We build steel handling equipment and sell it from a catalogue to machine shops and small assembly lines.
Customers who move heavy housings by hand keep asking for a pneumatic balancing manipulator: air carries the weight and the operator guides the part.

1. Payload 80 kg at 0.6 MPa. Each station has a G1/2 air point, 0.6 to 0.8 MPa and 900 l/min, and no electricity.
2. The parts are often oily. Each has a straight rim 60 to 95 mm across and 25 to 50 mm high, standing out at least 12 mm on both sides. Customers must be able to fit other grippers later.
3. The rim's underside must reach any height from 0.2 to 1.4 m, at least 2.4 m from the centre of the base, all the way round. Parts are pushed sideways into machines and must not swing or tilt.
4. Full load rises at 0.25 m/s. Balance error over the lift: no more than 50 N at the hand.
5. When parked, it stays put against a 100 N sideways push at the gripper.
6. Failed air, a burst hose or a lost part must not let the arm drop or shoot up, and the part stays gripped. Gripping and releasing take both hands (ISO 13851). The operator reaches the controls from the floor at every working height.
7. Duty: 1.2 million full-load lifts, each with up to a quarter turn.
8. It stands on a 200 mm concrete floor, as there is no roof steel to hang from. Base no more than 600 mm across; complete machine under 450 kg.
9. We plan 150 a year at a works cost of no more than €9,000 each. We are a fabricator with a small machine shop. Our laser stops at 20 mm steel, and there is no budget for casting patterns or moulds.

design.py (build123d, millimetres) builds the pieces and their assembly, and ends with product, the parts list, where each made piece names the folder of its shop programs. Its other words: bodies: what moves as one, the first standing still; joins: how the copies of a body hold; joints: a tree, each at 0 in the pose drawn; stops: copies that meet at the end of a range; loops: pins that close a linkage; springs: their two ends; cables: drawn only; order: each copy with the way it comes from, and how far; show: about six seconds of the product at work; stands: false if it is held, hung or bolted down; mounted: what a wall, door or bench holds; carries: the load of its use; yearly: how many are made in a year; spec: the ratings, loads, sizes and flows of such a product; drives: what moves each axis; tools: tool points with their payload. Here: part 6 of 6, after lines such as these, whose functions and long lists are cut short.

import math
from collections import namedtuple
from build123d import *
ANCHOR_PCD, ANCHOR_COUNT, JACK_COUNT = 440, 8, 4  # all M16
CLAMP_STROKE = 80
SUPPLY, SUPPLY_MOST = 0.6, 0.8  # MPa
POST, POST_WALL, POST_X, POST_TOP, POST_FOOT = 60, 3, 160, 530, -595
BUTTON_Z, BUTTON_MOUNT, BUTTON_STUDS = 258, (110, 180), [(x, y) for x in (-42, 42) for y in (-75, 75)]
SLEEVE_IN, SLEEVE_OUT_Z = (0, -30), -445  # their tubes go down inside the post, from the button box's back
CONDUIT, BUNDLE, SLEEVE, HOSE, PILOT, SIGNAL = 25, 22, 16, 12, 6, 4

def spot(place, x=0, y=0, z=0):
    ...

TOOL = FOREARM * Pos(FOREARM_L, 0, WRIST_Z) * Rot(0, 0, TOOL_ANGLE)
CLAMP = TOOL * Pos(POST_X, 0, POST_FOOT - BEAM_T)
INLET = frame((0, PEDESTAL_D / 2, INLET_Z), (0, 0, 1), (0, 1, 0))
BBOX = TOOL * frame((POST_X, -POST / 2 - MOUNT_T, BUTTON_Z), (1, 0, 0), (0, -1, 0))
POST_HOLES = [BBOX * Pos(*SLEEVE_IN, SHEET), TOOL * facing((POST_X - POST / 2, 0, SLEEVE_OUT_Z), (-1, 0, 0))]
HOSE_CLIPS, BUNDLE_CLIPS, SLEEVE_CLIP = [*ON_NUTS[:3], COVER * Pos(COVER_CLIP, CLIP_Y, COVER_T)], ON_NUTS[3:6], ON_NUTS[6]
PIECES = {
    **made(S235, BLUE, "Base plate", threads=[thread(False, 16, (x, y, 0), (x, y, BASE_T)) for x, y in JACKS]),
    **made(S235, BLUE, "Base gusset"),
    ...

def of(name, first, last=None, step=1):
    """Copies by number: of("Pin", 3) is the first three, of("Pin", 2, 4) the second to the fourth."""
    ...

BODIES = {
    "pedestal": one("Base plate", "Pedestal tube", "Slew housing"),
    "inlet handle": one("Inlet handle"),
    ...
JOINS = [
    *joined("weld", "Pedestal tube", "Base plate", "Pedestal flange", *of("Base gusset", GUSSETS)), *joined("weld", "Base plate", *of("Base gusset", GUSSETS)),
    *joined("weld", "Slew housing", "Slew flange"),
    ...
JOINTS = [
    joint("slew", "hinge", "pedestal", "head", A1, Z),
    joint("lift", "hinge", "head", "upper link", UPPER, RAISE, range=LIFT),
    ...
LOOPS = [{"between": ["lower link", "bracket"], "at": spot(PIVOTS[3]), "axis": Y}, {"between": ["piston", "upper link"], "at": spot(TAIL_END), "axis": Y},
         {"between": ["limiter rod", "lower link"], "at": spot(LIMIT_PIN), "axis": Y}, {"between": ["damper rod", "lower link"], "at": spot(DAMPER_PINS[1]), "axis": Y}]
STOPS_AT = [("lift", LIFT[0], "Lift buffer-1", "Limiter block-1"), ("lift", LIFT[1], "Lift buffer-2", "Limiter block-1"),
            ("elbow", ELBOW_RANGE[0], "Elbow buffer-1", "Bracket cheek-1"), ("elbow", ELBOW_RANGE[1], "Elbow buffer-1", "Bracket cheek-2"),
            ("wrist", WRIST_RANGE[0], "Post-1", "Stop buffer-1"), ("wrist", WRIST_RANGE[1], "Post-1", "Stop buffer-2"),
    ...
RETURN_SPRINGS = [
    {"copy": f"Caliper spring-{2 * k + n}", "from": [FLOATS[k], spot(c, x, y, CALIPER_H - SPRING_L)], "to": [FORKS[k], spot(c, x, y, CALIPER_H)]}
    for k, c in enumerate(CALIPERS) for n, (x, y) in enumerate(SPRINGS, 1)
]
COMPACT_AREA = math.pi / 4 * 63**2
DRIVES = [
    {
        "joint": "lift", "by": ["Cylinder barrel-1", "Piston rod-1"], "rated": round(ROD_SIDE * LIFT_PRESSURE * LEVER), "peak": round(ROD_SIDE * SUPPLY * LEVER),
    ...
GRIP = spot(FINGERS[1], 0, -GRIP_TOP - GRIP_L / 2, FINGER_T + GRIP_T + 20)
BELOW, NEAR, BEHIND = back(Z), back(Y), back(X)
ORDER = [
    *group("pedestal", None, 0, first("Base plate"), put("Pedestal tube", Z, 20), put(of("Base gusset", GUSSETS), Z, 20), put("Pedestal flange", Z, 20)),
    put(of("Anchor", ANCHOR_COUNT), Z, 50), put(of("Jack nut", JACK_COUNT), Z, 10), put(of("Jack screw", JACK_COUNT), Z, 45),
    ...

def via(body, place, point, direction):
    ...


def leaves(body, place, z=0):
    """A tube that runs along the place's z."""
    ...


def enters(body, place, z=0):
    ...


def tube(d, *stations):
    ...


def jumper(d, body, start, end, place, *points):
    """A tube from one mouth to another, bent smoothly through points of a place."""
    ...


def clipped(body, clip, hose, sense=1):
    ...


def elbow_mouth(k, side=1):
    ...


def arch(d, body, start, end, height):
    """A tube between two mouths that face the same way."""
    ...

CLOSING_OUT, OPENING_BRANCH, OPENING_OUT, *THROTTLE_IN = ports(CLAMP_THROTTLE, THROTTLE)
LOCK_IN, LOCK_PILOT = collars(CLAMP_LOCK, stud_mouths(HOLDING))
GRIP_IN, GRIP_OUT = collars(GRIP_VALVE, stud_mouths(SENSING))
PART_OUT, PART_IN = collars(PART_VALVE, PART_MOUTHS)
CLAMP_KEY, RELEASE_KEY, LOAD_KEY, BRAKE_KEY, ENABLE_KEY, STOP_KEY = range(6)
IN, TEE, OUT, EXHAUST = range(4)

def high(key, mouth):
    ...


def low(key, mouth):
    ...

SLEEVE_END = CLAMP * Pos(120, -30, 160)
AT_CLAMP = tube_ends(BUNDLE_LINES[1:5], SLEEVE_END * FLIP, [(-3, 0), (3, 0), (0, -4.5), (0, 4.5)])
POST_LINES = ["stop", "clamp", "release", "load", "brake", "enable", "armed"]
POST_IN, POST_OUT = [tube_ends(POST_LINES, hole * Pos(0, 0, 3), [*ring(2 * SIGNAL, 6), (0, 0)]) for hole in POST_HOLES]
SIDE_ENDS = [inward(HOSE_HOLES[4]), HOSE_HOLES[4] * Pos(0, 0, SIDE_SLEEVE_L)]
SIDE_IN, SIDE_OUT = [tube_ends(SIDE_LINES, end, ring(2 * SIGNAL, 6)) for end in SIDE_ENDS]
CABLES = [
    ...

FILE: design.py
    tube(
        HOSE, enters("fixture", POST_HOLES[0], 3), enters("fixture", POST_HOLES[0], -12), via("fixture", TOOL, (POST_X, 12, BUTTON_Z + SLEEVE_IN[1] - 40), BELOW),
        via("fixture", TOOL, (POST_X + 12, 0, SLEEVE_OUT_Z + 40), BELOW), leaves("fixture", POST_HOLES[1], -3), leaves("fixture", POST_HOLES[1], 3),
    ),
    *[jumper(SIGNAL, "fixture", POST_IN[line], high(key, EXHAUST), BBOX) for key, line in enumerate(POST_LINES[1:5])],
    tube(HOSE, enters("fixture", SIDE_ENDS[0]), leaves("fixture", SIDE_ENDS[1])),
    jumper(SIGNAL, "fixture", SIDE_OUT["ready"], high(STOP_KEY, IN), TOOL, (100, 68, 147)),
    jumper(SIGNAL, "fixture", SIDE_OUT["stop"], high(STOP_KEY, OUT), TOOL, (100, 68, 133)),
    jumper(SIGNAL, "fixture", SIDE_OUT["armed"], high(ENABLE_KEY, IN), TOOL, (100, 150, 146)),
    jumper(SIGNAL, "fixture", SIDE_OUT["armed onward"], high(ENABLE_KEY, TEE), TOOL, (86, 150, 144)),
    jumper(SIGNAL, "fixture", SIDE_OUT["enable"], high(ENABLE_KEY, OUT), TOOL, (95, 145, 136)),
    jumper(SIGNAL, "fixture", SIDE_OUT["low enable"], high(ENABLE_KEY, EXHAUST), TOOL, (90, 160, 133)),
    *[arch(SIGNAL, "fixture", POST_OUT[line], low(key, OUT), 40 + 5 * key) for key, line in enumerate(POST_LINES[1:6])],
    arch(SIGNAL, "fixture", POST_OUT["stop"], low(STOP_KEY, IN), 45), arch(SIGNAL, "fixture", POST_OUT["armed"], low(STOP_KEY, TEE), 52),
    arch(SIGNAL, "fixture", low(STOP_KEY, OUT), low(ENABLE_KEY, IN), 26), arch(SIGNAL, "fixture", low(ENABLE_KEY, TEE), low(BRAKE_KEY, IN), 65),
    tube(SLEEVE, clipped("fixture", BUNDLE_CLIPS[2], BUNDLE, -1), clipped("fixture", SLEEVE_CLIP, SLEEVE, -1), enters("fixture", SLEEVE_END)),
    *[jumper(PILOT, "fixture", AT_CLAMP[line], mouth, CLAMP) for line, mouth in zip(("closing", "opening"), THROTTLE_IN)],
    jumper(SIGNAL, "fixture", AT_CLAMP["air"], PART_IN, CLAMP, (147, 19, 89), (234, 44, -153)),
    jumper(SIGNAL, "fixture", PART_OUT, GRIP_IN, CLAMP, (244, 44, -161), (174, 33, -56), (-80, 37, 36), (-121, -6, 44), (-133, -85, -49)),
    jumper(SIGNAL, "fixture", AT_CLAMP["gripped"], GRIP_OUT, CLAMP, (85, -60, 40), (-90, -75, 5)),
    jumper(PILOT, "fixture", CLOSING_OUT, LOCK_IN, CLAMP, (63, -33, 80), (24, -39, 46), (-81, -50, -47)),
    jumper(SIGNAL, "fixture", OPENING_BRANCH, LOCK_PILOT, CLAMP, (90, -50, 80), (20, -60, 15), (-100, -58, -25)),
    jumper(PILOT, "fixture", OPENING_OUT, elbow_mouth(4), CLAMP, (115, -55, 88), (40, -54, 0)),
]

SHOW = [
    {"move": {"lift": -4}, "seconds": 0.6},
    {"move": {"clamp": 50}, "seconds": 1.0},
    {"move": {"lift": 8, "slew": -10}, "seconds": 1.5},
    {"move": {"lift": 20, "slew": -45, "elbow": -55, "wrist": 80}, "seconds": 1.5},
    {"move": {"lift": 13}, "seconds": 0.9},
    {"move": {"clamp": 0}, "seconds": 1.0},
    {"move": {"slew": 0, "lift": 0, "elbow": 0, "wrist": 0}, "seconds": 1.7},
]

product = {
    "name": "Pneumatic balancing manipulator",
    "yearly": 150,
    "pieces": PIECES,
    "bodies": BODIES,
    "joins": JOINS,
    "joints": JOINTS,
    "loops": LOOPS,
    "stops": [{"joint": name, "at": value, "between": pair} for name, value, *pair in STOPS_AT],
    "springs": RETURN_SPRINGS,
    "drives": DRIVES,
    "tools": [{"on": "Finger-2", "at": GRIP, "payload_kg": 80}],
    "cables": CABLES,
    "order": ORDER,
    "show": SHOW,
    "stands": False,
    "mounted": ["Base plate-1", *of("Anchor", ANCHOR_COUNT)],
    "carries": [{"on": of("Finger", 2), "newtons": 785}],
    "spec": {
        "grams": 330000,
        "mates": [["Inlet valve-1", "G1/2"]],
        "work": [{"drive": "clamp", "by": "fluid", "out": "clamp", "travel": CLAMP_STROKE, "newtons": 1680, "rated": round(COMPACT_AREA * SUPPLY)}],
        "flows": [{"of": "air", "bar": 10 * SUPPLY_MOST, "in": spot(INLET, z=50), "out": spot(INLET, z=-15),
                   "open": {"air inlet": 0}, "shut": {"air inlet": 90}, "bore": 8}],
    },
}
